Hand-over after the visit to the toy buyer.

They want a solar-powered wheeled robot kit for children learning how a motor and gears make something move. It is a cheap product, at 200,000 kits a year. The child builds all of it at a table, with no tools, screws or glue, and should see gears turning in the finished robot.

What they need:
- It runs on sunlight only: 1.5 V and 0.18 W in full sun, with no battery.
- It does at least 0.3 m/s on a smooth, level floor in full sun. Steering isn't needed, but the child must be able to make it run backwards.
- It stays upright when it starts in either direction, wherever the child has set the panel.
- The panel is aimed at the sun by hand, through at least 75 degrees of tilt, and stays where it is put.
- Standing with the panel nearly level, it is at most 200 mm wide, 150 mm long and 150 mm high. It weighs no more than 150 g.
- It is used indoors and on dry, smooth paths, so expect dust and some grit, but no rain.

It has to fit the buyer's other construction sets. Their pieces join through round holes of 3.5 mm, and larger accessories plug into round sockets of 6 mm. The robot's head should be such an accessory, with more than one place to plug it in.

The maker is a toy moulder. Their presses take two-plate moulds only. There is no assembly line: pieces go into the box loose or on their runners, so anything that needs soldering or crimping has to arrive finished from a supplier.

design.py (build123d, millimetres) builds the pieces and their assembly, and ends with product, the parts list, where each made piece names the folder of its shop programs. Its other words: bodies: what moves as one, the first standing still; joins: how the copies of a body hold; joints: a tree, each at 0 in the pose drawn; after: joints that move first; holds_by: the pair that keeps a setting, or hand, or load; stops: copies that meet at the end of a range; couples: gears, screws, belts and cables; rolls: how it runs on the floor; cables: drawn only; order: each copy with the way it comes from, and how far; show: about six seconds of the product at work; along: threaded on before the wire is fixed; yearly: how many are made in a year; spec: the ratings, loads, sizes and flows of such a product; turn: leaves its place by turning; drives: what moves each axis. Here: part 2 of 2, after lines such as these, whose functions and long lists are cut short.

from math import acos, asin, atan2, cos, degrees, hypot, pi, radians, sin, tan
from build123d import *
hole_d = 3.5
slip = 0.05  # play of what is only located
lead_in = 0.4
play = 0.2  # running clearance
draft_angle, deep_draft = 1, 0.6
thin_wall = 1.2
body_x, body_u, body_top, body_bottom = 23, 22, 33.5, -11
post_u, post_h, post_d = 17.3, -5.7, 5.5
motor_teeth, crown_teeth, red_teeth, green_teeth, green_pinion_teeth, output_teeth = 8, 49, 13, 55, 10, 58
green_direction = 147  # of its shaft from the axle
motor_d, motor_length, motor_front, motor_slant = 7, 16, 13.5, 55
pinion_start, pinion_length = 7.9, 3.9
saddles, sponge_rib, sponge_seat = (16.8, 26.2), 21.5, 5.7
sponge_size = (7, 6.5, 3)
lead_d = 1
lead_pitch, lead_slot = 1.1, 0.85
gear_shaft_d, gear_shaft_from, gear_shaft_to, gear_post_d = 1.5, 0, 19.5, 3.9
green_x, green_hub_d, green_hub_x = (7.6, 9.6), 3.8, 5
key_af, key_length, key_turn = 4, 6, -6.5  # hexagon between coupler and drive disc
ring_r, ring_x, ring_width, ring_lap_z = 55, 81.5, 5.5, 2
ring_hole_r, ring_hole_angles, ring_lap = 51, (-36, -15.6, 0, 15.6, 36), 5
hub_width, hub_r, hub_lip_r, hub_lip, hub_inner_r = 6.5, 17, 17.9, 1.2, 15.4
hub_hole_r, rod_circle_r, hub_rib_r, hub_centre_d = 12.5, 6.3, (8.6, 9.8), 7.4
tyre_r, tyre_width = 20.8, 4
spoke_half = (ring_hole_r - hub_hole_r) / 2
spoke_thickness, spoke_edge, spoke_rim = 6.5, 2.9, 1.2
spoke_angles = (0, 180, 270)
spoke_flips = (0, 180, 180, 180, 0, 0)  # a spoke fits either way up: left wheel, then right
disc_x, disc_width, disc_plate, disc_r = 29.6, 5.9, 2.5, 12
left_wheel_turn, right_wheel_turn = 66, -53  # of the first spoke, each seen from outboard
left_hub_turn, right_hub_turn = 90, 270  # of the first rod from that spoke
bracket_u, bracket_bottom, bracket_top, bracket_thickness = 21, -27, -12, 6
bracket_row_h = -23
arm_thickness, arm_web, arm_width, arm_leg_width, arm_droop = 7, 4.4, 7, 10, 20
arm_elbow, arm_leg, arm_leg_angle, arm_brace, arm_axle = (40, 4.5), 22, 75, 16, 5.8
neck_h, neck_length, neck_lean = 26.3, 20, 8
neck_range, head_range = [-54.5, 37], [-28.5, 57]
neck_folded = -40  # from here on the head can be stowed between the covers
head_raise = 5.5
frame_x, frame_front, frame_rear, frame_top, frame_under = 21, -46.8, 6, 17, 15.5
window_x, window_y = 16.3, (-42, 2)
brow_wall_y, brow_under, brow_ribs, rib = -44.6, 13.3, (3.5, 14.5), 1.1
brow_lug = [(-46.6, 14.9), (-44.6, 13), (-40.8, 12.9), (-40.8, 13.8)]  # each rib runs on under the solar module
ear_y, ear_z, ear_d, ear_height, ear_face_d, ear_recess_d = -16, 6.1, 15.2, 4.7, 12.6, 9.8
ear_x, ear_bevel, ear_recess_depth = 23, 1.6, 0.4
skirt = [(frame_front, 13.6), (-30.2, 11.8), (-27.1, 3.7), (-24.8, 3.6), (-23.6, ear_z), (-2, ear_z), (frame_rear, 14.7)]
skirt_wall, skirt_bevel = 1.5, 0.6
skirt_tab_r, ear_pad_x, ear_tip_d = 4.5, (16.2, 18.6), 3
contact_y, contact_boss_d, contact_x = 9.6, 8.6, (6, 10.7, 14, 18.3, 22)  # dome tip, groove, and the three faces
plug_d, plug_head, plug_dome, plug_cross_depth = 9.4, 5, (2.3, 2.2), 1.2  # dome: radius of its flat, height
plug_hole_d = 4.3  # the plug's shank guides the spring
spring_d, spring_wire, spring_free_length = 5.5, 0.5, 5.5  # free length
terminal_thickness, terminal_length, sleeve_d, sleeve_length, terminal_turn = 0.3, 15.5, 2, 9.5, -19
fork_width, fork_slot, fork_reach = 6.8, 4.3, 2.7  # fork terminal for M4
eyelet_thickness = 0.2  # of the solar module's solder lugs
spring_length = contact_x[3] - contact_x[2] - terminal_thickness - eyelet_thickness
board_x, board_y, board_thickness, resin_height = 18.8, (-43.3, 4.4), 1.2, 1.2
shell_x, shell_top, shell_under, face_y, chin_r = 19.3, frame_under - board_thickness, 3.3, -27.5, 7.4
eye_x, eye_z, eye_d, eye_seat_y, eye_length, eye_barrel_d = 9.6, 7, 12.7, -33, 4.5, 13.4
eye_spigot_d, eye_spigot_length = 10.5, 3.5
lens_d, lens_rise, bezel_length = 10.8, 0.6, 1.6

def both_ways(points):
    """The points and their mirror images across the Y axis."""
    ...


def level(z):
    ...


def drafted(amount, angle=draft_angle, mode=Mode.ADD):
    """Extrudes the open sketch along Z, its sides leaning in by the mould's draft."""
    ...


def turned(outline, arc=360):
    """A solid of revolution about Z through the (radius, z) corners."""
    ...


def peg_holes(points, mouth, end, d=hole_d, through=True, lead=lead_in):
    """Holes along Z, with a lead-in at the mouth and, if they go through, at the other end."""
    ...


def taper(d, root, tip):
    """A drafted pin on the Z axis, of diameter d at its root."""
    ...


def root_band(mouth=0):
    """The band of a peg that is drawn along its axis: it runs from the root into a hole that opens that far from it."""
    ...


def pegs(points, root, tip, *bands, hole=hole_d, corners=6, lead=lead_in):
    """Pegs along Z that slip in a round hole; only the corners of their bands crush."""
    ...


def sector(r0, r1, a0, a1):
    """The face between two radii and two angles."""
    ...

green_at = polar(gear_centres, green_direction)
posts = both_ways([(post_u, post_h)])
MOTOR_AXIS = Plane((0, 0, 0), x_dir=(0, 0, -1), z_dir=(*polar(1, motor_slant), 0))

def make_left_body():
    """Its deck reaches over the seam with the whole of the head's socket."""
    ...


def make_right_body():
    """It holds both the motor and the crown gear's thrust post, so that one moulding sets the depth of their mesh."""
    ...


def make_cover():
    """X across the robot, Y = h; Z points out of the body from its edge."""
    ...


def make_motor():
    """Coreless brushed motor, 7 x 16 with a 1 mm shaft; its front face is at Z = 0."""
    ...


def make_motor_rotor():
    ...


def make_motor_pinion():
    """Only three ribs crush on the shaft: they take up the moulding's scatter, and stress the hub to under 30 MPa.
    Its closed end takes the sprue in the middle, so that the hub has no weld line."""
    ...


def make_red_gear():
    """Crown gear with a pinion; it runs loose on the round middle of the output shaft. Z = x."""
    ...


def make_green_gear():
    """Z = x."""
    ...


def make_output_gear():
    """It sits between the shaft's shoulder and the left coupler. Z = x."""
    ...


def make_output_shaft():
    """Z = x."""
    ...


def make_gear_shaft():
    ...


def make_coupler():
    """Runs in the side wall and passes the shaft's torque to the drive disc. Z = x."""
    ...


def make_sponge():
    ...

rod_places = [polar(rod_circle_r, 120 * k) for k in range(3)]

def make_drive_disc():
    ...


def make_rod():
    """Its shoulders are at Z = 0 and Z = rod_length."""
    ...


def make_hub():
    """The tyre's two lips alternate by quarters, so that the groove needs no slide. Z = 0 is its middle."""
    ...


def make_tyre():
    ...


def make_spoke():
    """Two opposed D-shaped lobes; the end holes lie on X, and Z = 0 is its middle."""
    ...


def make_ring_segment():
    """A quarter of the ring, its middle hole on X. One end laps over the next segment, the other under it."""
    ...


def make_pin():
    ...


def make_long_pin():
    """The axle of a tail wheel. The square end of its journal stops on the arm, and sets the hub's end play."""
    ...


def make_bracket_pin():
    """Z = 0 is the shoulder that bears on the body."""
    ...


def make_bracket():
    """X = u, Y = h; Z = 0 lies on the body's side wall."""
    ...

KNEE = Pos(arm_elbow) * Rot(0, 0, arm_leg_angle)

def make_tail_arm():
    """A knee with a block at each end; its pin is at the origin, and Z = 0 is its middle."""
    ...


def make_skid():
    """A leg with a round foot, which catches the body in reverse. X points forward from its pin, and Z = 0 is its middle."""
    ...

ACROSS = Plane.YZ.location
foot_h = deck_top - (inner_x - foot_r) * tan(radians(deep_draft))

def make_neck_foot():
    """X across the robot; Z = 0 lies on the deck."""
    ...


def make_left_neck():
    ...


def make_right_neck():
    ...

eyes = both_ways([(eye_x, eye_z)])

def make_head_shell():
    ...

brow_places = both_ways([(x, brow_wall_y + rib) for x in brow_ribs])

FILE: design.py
def make_panel_frame():
    length, middle = frame_rear - frame_front, (frame_rear + frame_front) / 2
    tip, groove, inner_face, outer_face, end = contact_x
    r = contact_boss_d / 2
    with BuildPart() as frame:
        # skirts, which come down over the shell
        with BuildSketch(level(frame_under)):
            with Locations(*both_ways([(frame_x - skirt_wall / 2, middle)])):
                Rectangle(skirt_wall, length)
        drafted(ear_z - skirt_tab_r - 1 - frame_under, deep_draft)
        with BuildSketch(Plane.YZ):
            Polygon(*skirt, (frame_rear, frame_under), (frame_front, frame_under), align=None)
            with Locations((ear_y, ear_z)):
                Circle(skirt_tab_r)
        extrude(amount=frame_x + 1, both=True, mode=Mode.INTERSECT)
        chamfer([e for e in frame.edges() if abs(e.center().X) > frame_x - 0.3 and frame_front + 1 < e.center().Y < skirt[3][0] and e.center().Z < frame_under - 1], skirt_bevel)
        with BuildSketch(level(frame_under)):
            with Locations((0, middle)):
                Rectangle(2 * frame_x, length)
        drafted(frame_top - frame_under)
        chamfer(frame.edges().group_by(Axis.Z)[-1], lead_in)
        with BuildSketch(level(frame_top)):
            with Locations((0, sum(window_y) / 2)):
                RectangleRounded(2 * window_x, window_y[1] - window_y[0], 0.6)
        drafted(frame_under - frame_top, mode=Mode.SUBTRACT)
        # ribbed brow and rear wall
        with BuildSketch(level(frame_under)):
            with Locations((0, brow_wall_y)):
                Rectangle(2 * frame_x - skirt_wall, rib, align=(Align.CENTER, Align.MIN))
            with Locations((0, frame_rear)):
                Rectangle(2 * inner_face - 1, thin_wall, align=(Align.CENTER, Align.MAX))
        drafted(brow_under - frame_under)
        for x, _ in brow_places:
            with BuildSketch(Plane.YZ.offset(x)):
                Polygon((brow_lug[0][0], frame_under), *brow_lug, (brow_wall_y + rib, shell_top - slip), (brow_wall_y + rib, frame_under), align=None)
            extrude(amount=rib / 2, both=True)
        with BuildSketch(level(frame_under)):  # the mould reaches the lugs through notches in the window's edge
            with Locations(*brow_places):
                Rectangle(rib, window_y[0] - brow_wall_y, align=(Align.CENTER, Align.MIN))
        extrude(amount=frame_top - frame_under, mode=Mode.SUBTRACT)
        for side in (1, -1):
            # seat of the ear
            with Locations(Plane.YZ):
                with Locations((ear_y, ear_z)):
                    add(turned([(0, side * (frame_x - 0.5)), (skirt_tab_r, side * (frame_x - 0.5)), (skirt_tab_r, side * (ear_x - 0.1)), (0, side * ear_x)]))
            with BuildSketch(Plane.YZ.offset(side * (frame_x - 0.5))):
                with Locations((ear_y, ear_z)):
                    add(sector(skirt_tab_r - 1, chin_r, 0, 180))
            extrude(amount=side * (ear_x - frame_x + 0.4))
            # bosses that hold the contact springs
            inner = [(0, tip), (r - 2, tip), (r, tip + 2), (r, groove - lead_in), (r - lead_in, groove), (r, groove + lead_in), (r, inner_face - 0.1), (0, inner_face + 0.05)]
            outer = [(0, outer_face - 0.05), (r - lead_in, outer_face + 0.1), (r, outer_face + 0.1 + lead_in), (r, end - 0.1), (0, end + 0.05)]
            with Locations(Plane.YZ):
                with Locations((contact_y, frame_under)):
                    for outline in (inner, outer):
                        add(turned([(a, side * x) for a, x in outline]))
            with BuildSketch(level(frame_under)):
                for x0, x1 in ((tip + 2, inner_face - 0.2), (outer_face + 0.6, frame_x - 0.1)):
                    with Locations((side * (x0 + x1) / 2, frame_rear - 1)):
                        Rectangle(x1 - x0, 2, align=(Align.CENTER, Align.MIN))
            extrude(amount=frame_top - frame_under - 0.1, both=True)
            with Locations(Plane.YZ):
                peg_holes([(contact_y, frame_under)], side * (end + 0.05), side * inner_face, plug_hole_d, through=False)
                with Locations((contact_y, frame_under)):
                    add(taper(plug_hole_d, side * (inner_face + 0.1), side * (tip + thin_wall)), mode=Mode.SUBTRACT)
                peg_holes([(ear_y, ear_z)], side * ear_x, side * shell_x, through=False)
    return frame.part


def make_solar_module():
    """1.5 V cells on a glass-fibre board, under a resin face that fills the frame's window.
    Each pole ends in a tinned eyelet, to which a spring's closed end coil is soldered; the spring presses it on its boss."""
    with BuildPart() as panel:
        with BuildSketch(level(shell_top)):
            with Locations((0, sum(board_y) / 2)):
                RectangleRounded(2 * board_x, board_y[1] - board_y[0], 1)
        extrude(amount=board_thickness)
        with BuildSketch(level(frame_under)):
            with Locations((0, sum(window_y) / 2)):
                RectangleRounded(2 * window_x - play, window_y[1] - window_y[0] - play, 1)
        extrude(amount=resin_height)
        fillet(panel.edges().group_by(Axis.Z)[-1], 0.8)
        for side in (1, -1):
            with BuildSketch(Plane.YZ.offset(side * contact_x[2])):
                with Locations((board_y[1], shell_top)):
                    Rectangle(contact_y - board_y[1], board_thickness - 0.1, align=Align.MIN)
                with Locations((contact_y, frame_under)):
                    Circle(spring_d / 2 + 0.1)
                    Circle(plug_hole_d / 2, mode=Mode.SUBTRACT)
            extrude(amount=side * eyelet_thickness)
    return panel.part


def make_eye():
    """Z points forward from the face that seats on the barrel."""
    r, spigot, lens = eye_d / 2, eye_spigot_d / 2 - 0.2, lens_d / 2
    bore, step, rim_foot = spigot - 1, eye_length - bezel_length, eye_length - lens_rise - 0.1
    with BuildPart() as eye:
        with BuildSketch(Plane.XZ):
            with BuildLine():
                wall = Polyline((0, eye_length - lens_rise - thin_wall), (bore - 0.1, eye_length - lens_rise - thin_wall - 0.2), (bore, -eye_spigot_length),
                                (spigot - 0.3, -eye_spigot_length), (spigot - 0.05, 0.3 - eye_spigot_length), (spigot, 0), (r + 0.25, 0), (r + 0.2, step),
                                (r, step + 0.2), (r, eye_length - 0.3), (r - 0.3, eye_length), (lens + 0.1, eye_length), (lens, rim_foot))
                dome = TangentArc((0, rim_foot + lens_rise), wall @ 1, tangent=(1, 0))
                Line(dome @ 0, wall @ 0)
            make_face()
        revolve(axis=Axis.Z)
        add(pegs([(0, 0)], 0, lead_in - eye_spigot_length, root_band(), hole=eye_spigot_d, lead=0.2)[0] - Cylinder(bore + 0.2, 2 * eye_length, mode=Mode.PRIVATE))
    return eye.part


def make_ear_cap():
    """Its peg pins the frame to the shell. Z = 0 bears on the frame."""
    r, face, recess, floor = ear_d / 2, ear_face_d / 2, ear_recess_d / 2, ear_height - ear_recess_depth
    with BuildPart() as cap:
        with BuildSketch(Plane.XZ):
            Polygon((0, floor - thin_wall), (r - 2.3, floor - thin_wall), (r - thin_wall, floor - thin_wall - 0.9), (r - thin_wall + 0.05, 0), (r, 0), (r - 0.07, ear_height - ear_bevel), (face, ear_height), (recess + 0.2, ear_height), (recess, floor), (0, floor), align=None)
        revolve(axis=Axis.Z)
        add(turned([(0, 0), (hole_d / 2 + 0.2, 0), (hole_d / 2 + 0.25, floor - thin_wall), (0, floor - thin_wall)]))
        add(pegs([(0, 0)], 0, shell_x - ear_x, root_band()) + pegs([(0, 0)], 0, ear_pad_x[0] - ear_x, root_band(ear_x - shell_x), hole=ear_tip_d))
    return cap.part


def make_contact_plug():
    """A dummy screw that carries the spring between its bosses, and stays in. Z = 0 bears on the outer boss."""
    r, shank = plug_d / 2, (plug_hole_d - slip) / 2
    grip_end, tip = contact_x[3] - contact_x[4], contact_x[1] - contact_x[4]
    with BuildPart() as plug:
        add(turned([(0, tip), (shank - 0.7, tip), (shank - 0.11, tip + 1), (shank - 0.01, 0), (r - 0.3, 0), (r, 0.3), (r - 0.03, plug_head - plug_dome[1]), (plug_dome[0], plug_head), (0, plug_head)]))
        add(pegs([(0, 0)], 0, grip_end + play, root_band(0.3), hole=plug_hole_d))
        with BuildSketch(level(plug_head)):
            Rectangle(plug_d - 2, rib)
            Rectangle(rib, plug_d - 2)
        drafted(-plug_cross_depth, 5, Mode.SUBTRACT)
    return plug.part


def make_contact_spring():
    with BuildPart() as spring:
        with BuildSketch():
            Circle(spring_d / 2)
            Circle(spring_d / 2 - spring_wire, mode=Mode.SUBTRACT)
        extrude(amount=spring_length)
    return spring.part


def make_terminal():
    """Fork terminal with a shrunk sleeve; its lead leaves along +X. Its bevelled tips slide in behind the spring."""
    with BuildPart() as terminal:
        with BuildSketch():
            Circle(fork_width / 2)
            Rectangle(fork_reach, fork_width, align=(Align.MAX, Align.CENTER))
            Rectangle(terminal_length - sleeve_length + 1, sleeve_d - 0.4, align=(Align.MIN, Align.CENTER))
            with Locations((-fork_width / 2, 0)):
                SlotCenterToCenter(fork_width, fork_slot, mode=Mode.SUBTRACT)
        extrude(amount=terminal_thickness / 2, both=True)
        chamfer(terminal.edges().filter_by(Axis.Y).group_by(Axis.X)[0], terminal_thickness / 3)
        with BuildSketch(Plane.YZ.offset(terminal_length)):
            Circle(sleeve_d / 2)
        extrude(amount=-sleeve_length)
    return terminal.part


# ---------------------------------------------------------------- where the pieces stand
tail_u, tail_h, _ = (Pos(post_u, bracket_row_h) * Rot(0, 0, -arm_droop) * KNEE * Pos(arm_axle, 0)).position
body_tilt = degrees(asin((ring_r - tyre_r) / hypot(tail_u, tail_h)) - atan2(-tail_h, tail_u))  # it leans back on its tail
arm_x = body_x + (bracket_thickness + arm_thickness) / 2
tail_x = arm_x - (arm_thickness + hub_width) / 2 - play

BODY = Pos(0, 0, ring_r) * Rot(-body_tilt, 0, 0)
LEFT, RIGHT = BODY * ACROSS, BODY * Rot(0, 0, 180) * ACROSS  # Z points outboard
SIDES = [(LEFT, 1), (RIGHT, -1)]
WHEELS = [LEFT * Rot(0, 0, left_wheel_turn), RIGHT * Rot(0, 0, right_wheel_turn)]
HUBS = [WHEELS[0] * Rot(0, 0, left_hub_turn), WHEELS[1] * Rot(0, 0, right_hub_turn)]
TAILS = [side * Pos(way * tail_u, tail_h, tail_x) for side, way in SIDES]
MOTOR = LEFT * MOTOR_AXIS.location
NECK = BODY * Pos(0, 0, neck_h) * Rot(-neck_lean, 0, 0)
HEAD = NECK * Pos(0, 0, neck_length) * Rot(neck_lean - head_raise, 0, 0)
HEAD_SIDES = [(HEAD * ACROSS, 1), (HEAD * Rot(0, 0, 180) * ACROSS, -1)]
TERMINALS = [HEAD * ACROSS * Pos(contact_y, frame_under, way * (contact_x[3] - terminal_thickness / 2)) * Rot(0, 0, terminal_turn + head_raise) for way in (1, -1)]


def meshed(turn, teeth, other_teeth, direction):
    """The turn of a gear that lies in that direction from its mate, with its teeth in the mate's gaps."""
    return direction + 180 + (180 + (direction - turn) * teeth) / other_teeth


shaft_turn = left_wheel_turn + left_hub_turn + key_turn
green_turn = meshed(shaft_turn, output_teeth, green_pinion_teeth, green_direction)
red_turn = meshed(green_turn, green_teeth, red_teeth, green_direction + 180)
pinion_turn = (red_turn - motor_slant - 180 / crown_teeth) * crown_teeth / motor_teeth

if __name__ == "__main__":
    cover, coupler, disc, rod, hub, tyre = make_cover(), make_coupler(), make_drive_disc(), make_rod(), make_hub(), make_tyre()
    spoke, segment, pin, long_pin = make_spoke(), make_ring_segment(), make_pin(), make_long_pin()
    bracket, bracket_pin, tail_arm, skid = make_bracket(), make_bracket_pin(), make_tail_arm(), make_skid()
    eye, ear_cap, plug, spring, terminal = make_eye(), make_ear_cap(), make_contact_plug(), make_contact_spring(), make_terminal()
    hub_places = [place * Pos(0, 0, ring_x + hub_width / 2) for place in HUBS] + TAILS
    spoke_places = [wheel * Rot(0, 0, a) for wheel in WHEELS for a in spoke_angles]
    assembly = Compound(children=[
        LEFT * make_right_body(),  # Right body half-1
        LEFT * make_left_body(),  # Left body half-1
        *[BODY * Rot(0, 0, a) * Plane.XZ.offset(body_u).location * cover for a in (0, 180)],  # Cover
        MOTOR * Pos(0, 0, motor_front) * make_motor(),  # Motor-1
        MOTOR * Pos(0, 0, motor_front) * make_motor_rotor(),  # Motor rotor-1
        MOTOR * Pos(0, 0, pinion_start) * Rot(0, 0, pinion_turn) * make_motor_pinion(),  # Motor pinion-1
        LEFT * Rot(0, 0, motor_slant) * Pos(sponge_rib, 0, sponge_seat - sponge_size[2]) * make_sponge(),  # Sponge-1
        LEFT * Rot(0, 0, red_turn) * make_red_gear(),  # Red gear-1
        LEFT * Pos(green_at) * Rot(0, 0, green_turn) * make_green_gear(),  # Green gear-1
        LEFT * Pos(*green_at, gear_shaft_from) * make_gear_shaft(),  # Gear shaft-1
        LEFT * Rot(0, 0, shaft_turn) * make_output_gear(),  # Output gear-1
        LEFT * Rot(0, 0, shaft_turn) * make_output_shaft(),  # Output shaft-1
        *[place * Rot(0, 0, key_turn) * coupler for place in HUBS],  # Coupler
        *[place * Pos(0, 0, disc_x) * disc for place in HUBS],  # Drive disc
        *[place * Pos(*at, disc_x + disc_width) * rod for place in HUBS for at in rod_places],  # Axle rod
        *[place * hub for place in hub_places],  # Hub
        *[place * tyre for place in hub_places],  # Tyre
        *[place * Pos(hub_hole_r + spoke_half, 0, ring_x - spoke_thickness / 2) * Rot(flip, 0, 0) * spoke for place, flip in zip(spoke_places, spoke_flips)],  # Spoke
        *[wheel * Rot(0, 0, 90 * k) * Pos(0, 0, ring_x) * segment for wheel in WHEELS for k in range(4)],  # Ring segment
        *[place * Pos(r, 0, ring_x - spoke_thickness) * Rot(180, 0, 0) * pin for place in spoke_places for r in (hub_hole_r, ring_hole_r)],  # Pin
        *[side * Pos(0, 0, body_x) * bracket for side, _ in SIDES],  # Bracket
        *[side * Pos(*at, body_x) * Rot(0, 0, 30) * bracket_pin for side, _ in SIDES for at in posts],  # Bracket pin
        *[LEFT * Pos(post_u, bracket_row_h, way * arm_x) * Rot(0, 0, -arm_droop) * tail_arm for _, way in SIDES],  # Tail arm
        *[LEFT * Pos(-post_u, bracket_row_h, way * arm_x) * Rot(0, 180, 0) * skid for _, way in SIDES],  # Skid
        *[side * Pos(end * way * post_u, bracket_row_h, arm_x + arm_thickness / 2) * pin for end in (1, -1) for side, way in SIDES],  # Pin
        *[place * Pos(0, 0, -hub_width / 2 - play) * Rot(180, 0, 0) * long_pin for place in TAILS],  # Long pin
        BODY * Pos(0, 0, foot_h) * make_neck_foot(),  # Neck foot-1
        NECK * ACROSS * make_left_neck(),  # Left neck half-1
        NECK * ACROSS * make_right_neck(),  # Right neck half-1
        HEAD * make_head_shell(),  # Head shell-1
        HEAD * make_panel_frame(),  # Panel frame-1
        HEAD * make_solar_module(),  # Solar module-1
        *[HEAD * Plane.XZ.offset(-eye_seat_y).location * Pos(at) * eye for at in eyes],  # Eye
        *[side * Pos(way * ear_y, ear_z, ear_x) * ear_cap for side, way in HEAD_SIDES],  # Ear cap
        *[side * Pos(way * contact_y, frame_under, contact_x[4]) * plug for side, way in HEAD_SIDES],  # Contact plug
        *[side * Pos(way * contact_y, frame_under, contact_x[2] + eyelet_thickness) * spring for side, way in HEAD_SIDES],  # Contact spring
        *[place * terminal for place in TERMINALS],  # Terminal
    ])


def at(place, *point):
    return list((place * Pos(*point)).position)


def way_of(place, *direction):
    return list((place * Pos(*direction)).position - place.position)


def copies(name, first, last=None):
    return [f"{name}-{k}" for k in range(first, (last or first) + 1)]


def moulded(folder, colour, material="ABS"):
    return {"folder": folder, "material": material, "finish": colour + " plastic"}


def lead(*points):
    """A lead's way: (body, frame, point, direction) for each place that it passes."""
    return [[body, at(place, *point), way_of(place, *Vector(direction).normalized())] for body, place, point, direction in points]


X, MINUS_X = [1, 0, 0], [-1, 0, 0]
WHITE, YELLOW, GREY = "#f2f2ee", "#f2d41c", "#4a4c4e"
motor_name = "brushed DC motor 7 x 16, 1.2 V 14000 rpm 0.15 W, with leads"
motor_end = motor_front + motor_length
module_swing = 9  # the solar module is offered to its frame at this angle


def wheel_steps(n):
    """A large wheel, built on the bench from its outboard side inward; n is 0 on the left and 1 on the right."""
    inboard, outboard = (MINUS_X, X) if n == 0 else (X, MINUS_X)
    ring = copies("Ring segment", 4 * n + 1, 4 * n + 4)
    closing = WHEELS[n] * Rot(0, 0, 270) * Pos(0, 0, ring_x + ring_lap_z)
    return [
        {"put": [ring[0]]},
        {"put": [ring[1]], "from": outboard, "travel": 10},
        {"put": [ring[2]], "from": outboard, "travel": 10},
        {"put": [ring[3]], "turn": {"at": at(closing, 0, 0, 0), "axis": way_of(closing, 1, 0, 0), "angle": -9}, "from": way_of(closing, 1, 0, 0), "travel": 25},
        {"put": copies("Spoke", 3 * n + 1, 3 * n + 3), "from": inboard, "travel": 10},
        {"put": [f"Pin-{6 * n + k}" for k in (2, 4, 6)], "from": inboard, "travel": 15},
        {"group": f"hub {n + 1}", "steps": hub_steps(n + 1)},
        {"put": [f"@hub {n + 1}"], "from": outboard, "travel": 12},
        {"put": [f"Pin-{6 * n + k}" for k in (1, 3, 5)], "from": inboard, "travel": 15},
        {"put": copies("Axle rod", 3 * n + 1, 3 * n + 3), "from": inboard, "travel": 20},
        {"put": [f"Drive disc-{n + 1}"], "from": inboard, "travel": 12}]


def hub_steps(k):
    return [{"put": [f"Hub-{k}"]}, {"put": [f"Tyre-{k}"], "from": X, "travel": 10}]


def tail_steps(n):
    inboard = MINUS_X if n == 0 else X
    return [{"put": [f"Tail arm-{n + 1}"]},
            {"group": f"hub {n + 3}", "steps": hub_steps(n + 3)},
            {"put": [f"@hub {n + 3}"], "from": inboard, "travel": 10},
            {"put": [f"Long pin-{n + 1}"], "from": inboard, "travel": 24}]


def wheel_joins(n):
    ring, hub = copies("Ring segment", 4 * n + 1, 4 * n + 4), f"Hub-{n + 1}"
    pairs = [(ring[k], ring[k - 1]) for k in range(4)]
    for k, angle in enumerate(spoke_angles):
        spoke, inner, outer = f"Spoke-{3 * n + k + 1}", f"Pin-{6 * n + 2 * k + 1}", f"Pin-{6 * n + 2 * k + 2}"
        pairs += [(inner, spoke), (inner, hub), (outer, spoke), (outer, ring[angle // 90])]
    for rod in copies("Axle rod", 3 * n + 1, 3 * n + 3):
        pairs += [(rod, hub), (rod, f"Drive disc-{n + 1}")]
    return pairs + [(f"Drive disc-{n + 1}", f"Coupler-{n + 1}"), ("Output shaft-1", f"Coupler-{n + 1}")]


def side_joins(n):
    half, bracket, arm = ("Left body half-1", "Right body half-1")[n], f"Bracket-{n + 1}", f"Tail arm-{n + 1}"
    pairs = [(pin, other) for pin in copies("Bracket pin", 2 * n + 1, 2 * n + 2) for other in (half, bracket)]
    pairs += [(f"Pin-{13 + n}", arm), (f"Pin-{13 + n}", bracket), (f"Long pin-{n + 1}", arm)]
    pairs += [(f"Pin-{15 + n}", f"Skid-{n + 1}"), (f"Pin-{15 + n}", bracket)]
    return pairs + [(f"Eye-{n + 1}", "Head shell-1"), (f"Ear cap-{n + 1}", "Head shell-1"), (f"Ear cap-{n + 1}", "Panel frame-1"), (f"Contact plug-{n + 1}", "Panel frame-1")]


product = {
    "name": "Solar wheel robot",
    "yearly": 200000,
    "pieces": {
        "Right body half": moulded("right_body", WHITE),
        "Left body half": moulded("left_body", WHITE),
        "Cover": {"folder": "cover", "material": "PC", "finish": "#0a8fd8 clear"},
        "Motor": {"bought": motor_name, "material": "steel", "finish": "nickel", "grams": 2.8},
        "Motor rotor": {"bought": motor_name, "material": "steel", "finish": "steel"},
        "Motor pinion": moulded("motor_pinion", YELLOW, "acetal (POM)"),
        "Sponge": {"folder": "sponge", "material": "foam", "finish": "black foam"},
        "Red gear": moulded("red_gear", "#d0281e", "acetal (POM)"),
        "Green gear": moulded("green_gear", "#2fb53a", "acetal (POM)"),
        "Gear shaft": {"folder": "gear_shaft", "material": "spring steel", "finish": "nickel"},
        "Output gear": moulded("output_gear", "#ecebdc", "acetal (POM)"),
        "Output shaft": {"folder": "output_shaft", "material": "cold-heading steel C10C", "finish": "nickel"},
        "Coupler": moulded("coupler", GREY, "acetal (POM)"),
        "Drive disc": moulded("drive_disc", GREY),
        "Axle rod": moulded("rod", YELLOW),
        "Hub": moulded("hub", WHITE),
        "Tyre": {"folder": "tyre", "material": "rubber NR", "finish": "black rubber"},
        "Spoke": moulded("spoke", WHITE),
        "Ring segment": moulded("ring_segment", GREY),
        "Pin": moulded("pin", YELLOW),
        "Bracket": moulded("bracket", WHITE),
        "Bracket pin": moulded("bracket_pin", YELLOW),
        "Tail arm": moulded("tail_arm", WHITE),
        "Skid": moulded("skid", GREY, "acetal (POM)"),
        "Long pin": moulded("long_pin", YELLOW),
        "Neck foot": moulded("neck_foot", GREY),
        "Left neck half": moulded("left_neck", WHITE),
        "Right neck half": moulded("right_neck", WHITE),
        "Head shell": moulded("head_shell", "#383c3d"),
        "Panel frame": moulded("panel_frame", WHITE),
        "Solar module": {"bought": "solar cell module 1.5 V 120 mA, 48 x 38, epoxy face, with two solder lugs", "material": "FR4", "finish": "#131a30 plastic", "grams": 5.5},
        "Eye": moulded("eye", "#141615"),
        "Ear cap": moulded("ear_cap", WHITE),
        "Contact plug": moulded("contact_plug", WHITE),
        "Contact spring": {"folder": "contact_spring", "material": "spring steel", "finish": "nickel"},
        "Terminal": {"bought": "fork terminal M4, tinned brass, with black sleeve", "material": "brass", "finish": "black", "grams": 0.15},
    },
    "bodies": {
        "frame": ["Right body half-1", "Left body half-1"],
        "wheels": ["Output gear-1", "Output shaft-1", *copies("Coupler", 1, 2), *copies("Drive disc", 1, 2), *copies("Axle rod", 1, 6), *copies("Hub", 1, 2), *copies("Tyre", 1, 2), *copies("Spoke", 1, 6), *copies("Ring segment", 1, 8), *copies("Pin", 1, 12)],
        "green gear": ["Green gear-1"],
        "red gear": ["Red gear-1"],
        "rotor": ["Motor rotor-1", "Motor pinion-1"],
        "left tail wheel": ["Hub-3", "Tyre-3"],
        "right tail wheel": ["Hub-4", "Tyre-4"],
        "neck": ["Left neck half-1", "Right neck half-1"],
        "head": ["Head shell-1", "Panel frame-1", "Solar module-1", *[c for name in ("Eye", "Ear cap", "Contact plug", "Contact spring", "Terminal") for c in copies(name, 1, 2)]],
    },
    # pegs, hinge eyes, tyres and sponge are drawn at their free size, not as they sit
    "joins": [[*pair, "press"] for n in (0, 1) for pair in wheel_joins(n) + side_joins(n)] + [
        ["Right body half-1", "Left body half-1", "press"],
        ["Neck foot-1", "Left body half-1", "press"],
        ["Output shaft-1", "Output gear-1", "press"],
        ["Motor rotor-1", "Motor pinion-1", "press"],
        ["Left neck half-1", "Right neck half-1", "press"],
        *[[spring, "Solar module-1", "solder"] for spring in copies("Contact spring", 1, 2)],
        *[[f"Tyre-{k}", f"Hub-{k}", "snap"] for k in range(1, 5)],  # stretched over the hub's lips, it grips the groove
        *[[cover, half, "snap"] for cover in copies("Cover", 1, 2) for half in ("Left body half-1", "Right body half-1")]],
    "joints": [
        {"name": "axle", "type": "hinge", "on": "frame", "moves": "wheels", "at": at(BODY, 0, 0, 0), "axis": X},
        {"name": "green gear", "type": "hinge", "on": "frame", "moves": "green gear", "at": at(LEFT, *green_at, green_x[0]), "axis": X},
        {"name": "red gear", "type": "hinge", "on": "frame", "moves": "red gear", "at": at(BODY, 0, 0, 0), "axis": X},
        {"name": "motor", "type": "hinge", "on": "frame", "moves": "rotor", "at": at(MOTOR, 0, 0, motor_front), "axis": way_of(MOTOR, 0, 0, 1)},
        {"name": "left tail wheel", "type": "hinge", "on": "frame", "moves": "left tail wheel", "at": at(TAILS[0], 0, 0, 0), "axis": X},
        {"name": "right tail wheel", "type": "hinge", "on": "frame", "moves": "right tail wheel", "at": at(TAILS[1], 0, 0, 0), "axis": X},
        {"name": "neck", "type": "hinge", "on": "frame", "moves": "neck", "at": at(NECK, 0, 0, 0), "axis": X, "range": neck_range, "holds_by": ["Left neck half-1", "Neck foot-1"]},
        {"name": "head", "type": "hinge", "on": "neck", "moves": "head", "at": at(HEAD, 0, 0, 0), "axis": X, "range": head_range, "after": {"neck": neck_folded}, "holds_by": ["Left neck half-1", "Head shell-1"]}],
    # the neck's stops are those with the head as drawn, and the head's front stop that with the neck folded
    "stops": [
        {"joint": "neck", "at": neck_range[0], "between": ["Head shell-1", "Cover-2"]},
        {"joint": "neck", "at": neck_range[1], "between": ["Head shell-1", "Cover-1"]},
        {"joint": "head", "at": head_range[0], "between": ["Head shell-1", "Left neck half-1"]},
        {"joint": "head", "at": head_range[1], "between": ["Eye-1", "Cover-1"]}],
    "couples": [
        {"follows": "green gear", "drive": "axle", "ratio": -output_teeth / green_pinion_teeth, "between": ["Green gear-1", "Output gear-1"]},
        {"follows": "red gear", "drive": "green gear", "ratio": -green_teeth / red_teeth, "between": ["Red gear-1", "Green gear-1"]},
        {"follows": "motor", "drive": "red gear", "ratio": crown_teeth / motor_teeth, "between": ["Motor pinion-1", "Red gear-1"]}],
    # 0.74 mN m/A x 95 mA above idle x 150 x 60% gives 6 mN m at stall and 4.5 at 60 rpm (0.35 m/s).
    # Rolling and the plain bearings take about 2, and the wheels' odd spokes 1.3 more once a turn.
    "drives": [{"joint": "axle", "by": ["Motor-1", "Motor rotor-1"], "rated": 0.0045, "peak": 0.006, "speed": 360, "brake": False}],
    "rolls": {"along": [0, -1, 0], "wheels": [["axle", *copies("Ring segment", 1, 8)], ["left tail wheel", "Tyre-3"], ["right tail wheel", "Tyre-4"]], "driven_by": "axle"},
    # One rail: the solar module, 1.5 V and 120 mA in full sun. Its two eyelets are soldered to the contact springs; each spring
    # presses a fork terminal with 2 N, and the red and black leads (28 AWG) run from these to the motor's brushes.
    # There is no switch or driver: shade or a pulled fork stops the robot, and swapping the forks reverses it.
    "cables": [
        {"d": lead_d, "finish": "red plastic", "through": lead(
            ("frame", MOTOR, (-lead_pitch / 2, 0, motor_end), (0, 0, 1)),
            ("frame", MOTOR, (-lead_pitch / 2, 0, motor_end + 4), (0, 0, 1)),
            ("frame", BODY, (0, 23, 39), (0, 0.5, 1)),
            ("frame", BODY, (-3, 36.5, 44), (-0.3, 1, -0.1)),
            ("frame", BODY, (-5, 54, 35.5), (0.4, 0.7, -1)),
            ("frame", BODY, (5, 56, 32), (1, 0, 0.3)),
            ("frame", BODY, (16, 56, 45), (0.4, -0.5, 1)),
            ("head", TERMINALS[0], (terminal_length + 12, 0, 0), (-1, 0, 0)),
            ("head", TERMINALS[0], (terminal_length, 0, 0), (-1, 0, 0)))},
        {"d": lead_d, "finish": "black plastic", "through": lead(
            ("frame", MOTOR, (lead_pitch / 2, 0, motor_end), (0, 0, 1)),
            ("frame", MOTOR, (lead_pitch / 2, 0, motor_end + 4), (0, 0, 1)),
            ("frame", BODY, (-3, 17, 37), (-0.1, -0.4, 1)),
            ("frame", BODY, (-3, 19, 46), (0, 1, 0.7)),
            ("frame", BODY, (-2, 34, 50.5), (0, 1, 0.1)),
            ("frame", BODY, (-1, 58, 50.5), (0.2, 1, -0.2)),
            ("frame", BODY, (7, 65, 48), (1, -0.4, -0.1)),
            ("frame", BODY, (10, 54, 50), (-0.3, -1, 0.3)),
            ("frame", BODY, (0, 42, 57.5), (-1, -0.3, 0.2)),
            ("head", TERMINALS[1], (terminal_length + 8, 1, 4), (-0.6, -0.2, -1)),
            ("head", TERMINALS[1], (terminal_length, 0, 0), (-1, 0, 0)))}],
    "order": [
        {"put": ["Right body half-1"]},
        {"put": ["Coupler-2", "Gear shaft-1"], "from": X, "travel": 40},
        {"put": ["Output shaft-1"], "from": X, "travel": 45},
        {"put": ["Red gear-1"], "from": X, "travel": 40},
        {"group": "motor", "steps": [{"put": ["Motor-1", "Motor rotor-1"]}, {"put": ["Motor pinion-1"], "from": way_of(MOTOR, 0, 0, -1), "travel": 8}]},
        {"put": ["@motor"], "from": X, "travel": 30},
        {"put": ["Green gear-1", "Sponge-1"], "from": X, "travel": 25},
        {"put": ["Output gear-1"], "from": X, "travel": 14},
        {"put": ["Coupler-1"], "from": X, "travel": 12},
        {"put": ["Left body half-1"], "from": X, "travel": 35},
        {"put": ["Cover-1"], "from": way_of(BODY, 0, -1, 0), "travel": 12},
        {"put": ["Cover-2"], "from": way_of(BODY, 0, 1, 0), "travel": 12},
        *[step for n, out in enumerate((X, MINUS_X)) for step in (
            {"put": [f"Bracket-{n + 1}"], "from": out, "travel": 12},
            {"put": copies("Bracket pin", 2 * n + 1, 2 * n + 2), "from": out, "travel": 15},
            {"group": f"tail {n + 1}", "steps": tail_steps(n)},
            {"put": [f"@tail {n + 1}"], "from": out, "travel": 20},
            {"put": [f"Pin-{13 + n}"], "from": out, "travel": 15},
            {"put": [f"Skid-{n + 1}"], "from": out, "travel": 20},
            {"put": [f"Pin-{15 + n}"], "from": out, "travel": 15})],
        *[step for n, out in enumerate((X, MINUS_X)) for step in (
            {"group": f"wheel {n + 1}", "steps": wheel_steps(n)},
            {"put": [f"@wheel {n + 1}"], "from": out, "travel": 20})],
        {"group": "head", "steps": [
            {"put": ["Panel frame-1"]},
            # the module comes with its springs soldered on; its front edge goes over the brow's lugs, and the springs are pinched in between their bosses
            {"group": "cell", "steps": [{"put": ["Solar module-1"]}, {"put": ["Contact spring-1"], "from": X, "travel": 8}, {"put": ["Contact spring-2"], "from": MINUS_X, "travel": 8}]},
            {"put": ["@cell"], "turn": {"at": at(HEAD, 0, board_y[0], frame_under), "axis": X, "angle": -module_swing}, "from": way_of(HEAD * Rot(-module_swing, 0, 0), 0, 1, 0), "travel": 60},
            {"put": ["Contact plug-1"], "from": X, "travel": 15},
            {"put": ["Contact plug-2"], "from": MINUS_X, "travel": 15},
            {"group": "face", "steps": [{"put": ["Head shell-1"]}, {"put": copies("Eye", 1, 2), "from": way_of(HEAD, 0, -1, 0), "travel": 8}]},
            {"put": ["@face"], "from": way_of(HEAD, 0, 0, -1), "travel": 18},
            {"put": ["Ear cap-1"], "from": X, "travel": 10},
            {"put": ["Ear cap-2"], "from": MINUS_X, "travel": 10},
            {"group": "neck", "steps": [{"put": ["Left neck half-1"]}, {"put": ["Neck foot-1"], "from": MINUS_X, "travel": 16}]},
            {"put": ["@neck"], "from": X, "travel": 12},
            {"put": ["Right neck half-1"], "from": MINUS_X, "travel": 12}]},
        {"put": ["@head"], "from": way_of(BODY, 0, 0, 1), "travel": 25},
        # the terminals come crimped on the motor's leads
        {"put": copies("Terminal", 1, 2), "from": way_of(TERMINALS[0], 1, 0, 0), "travel": 12}],
    "show": [
        {"move": {"neck": -50, "head": 55}, "seconds": 1.2},
        {"move": {"neck": 20, "head": -25}, "seconds": 1.3},
        {"move": {"neck": 0, "head": 0}, "seconds": 0.6},
        {"move": {"axle": 540}, "seconds": 3, "steady": True}],
    "spec": {"grams": 143, "volts": 1.5, "watts": 0.18},
}
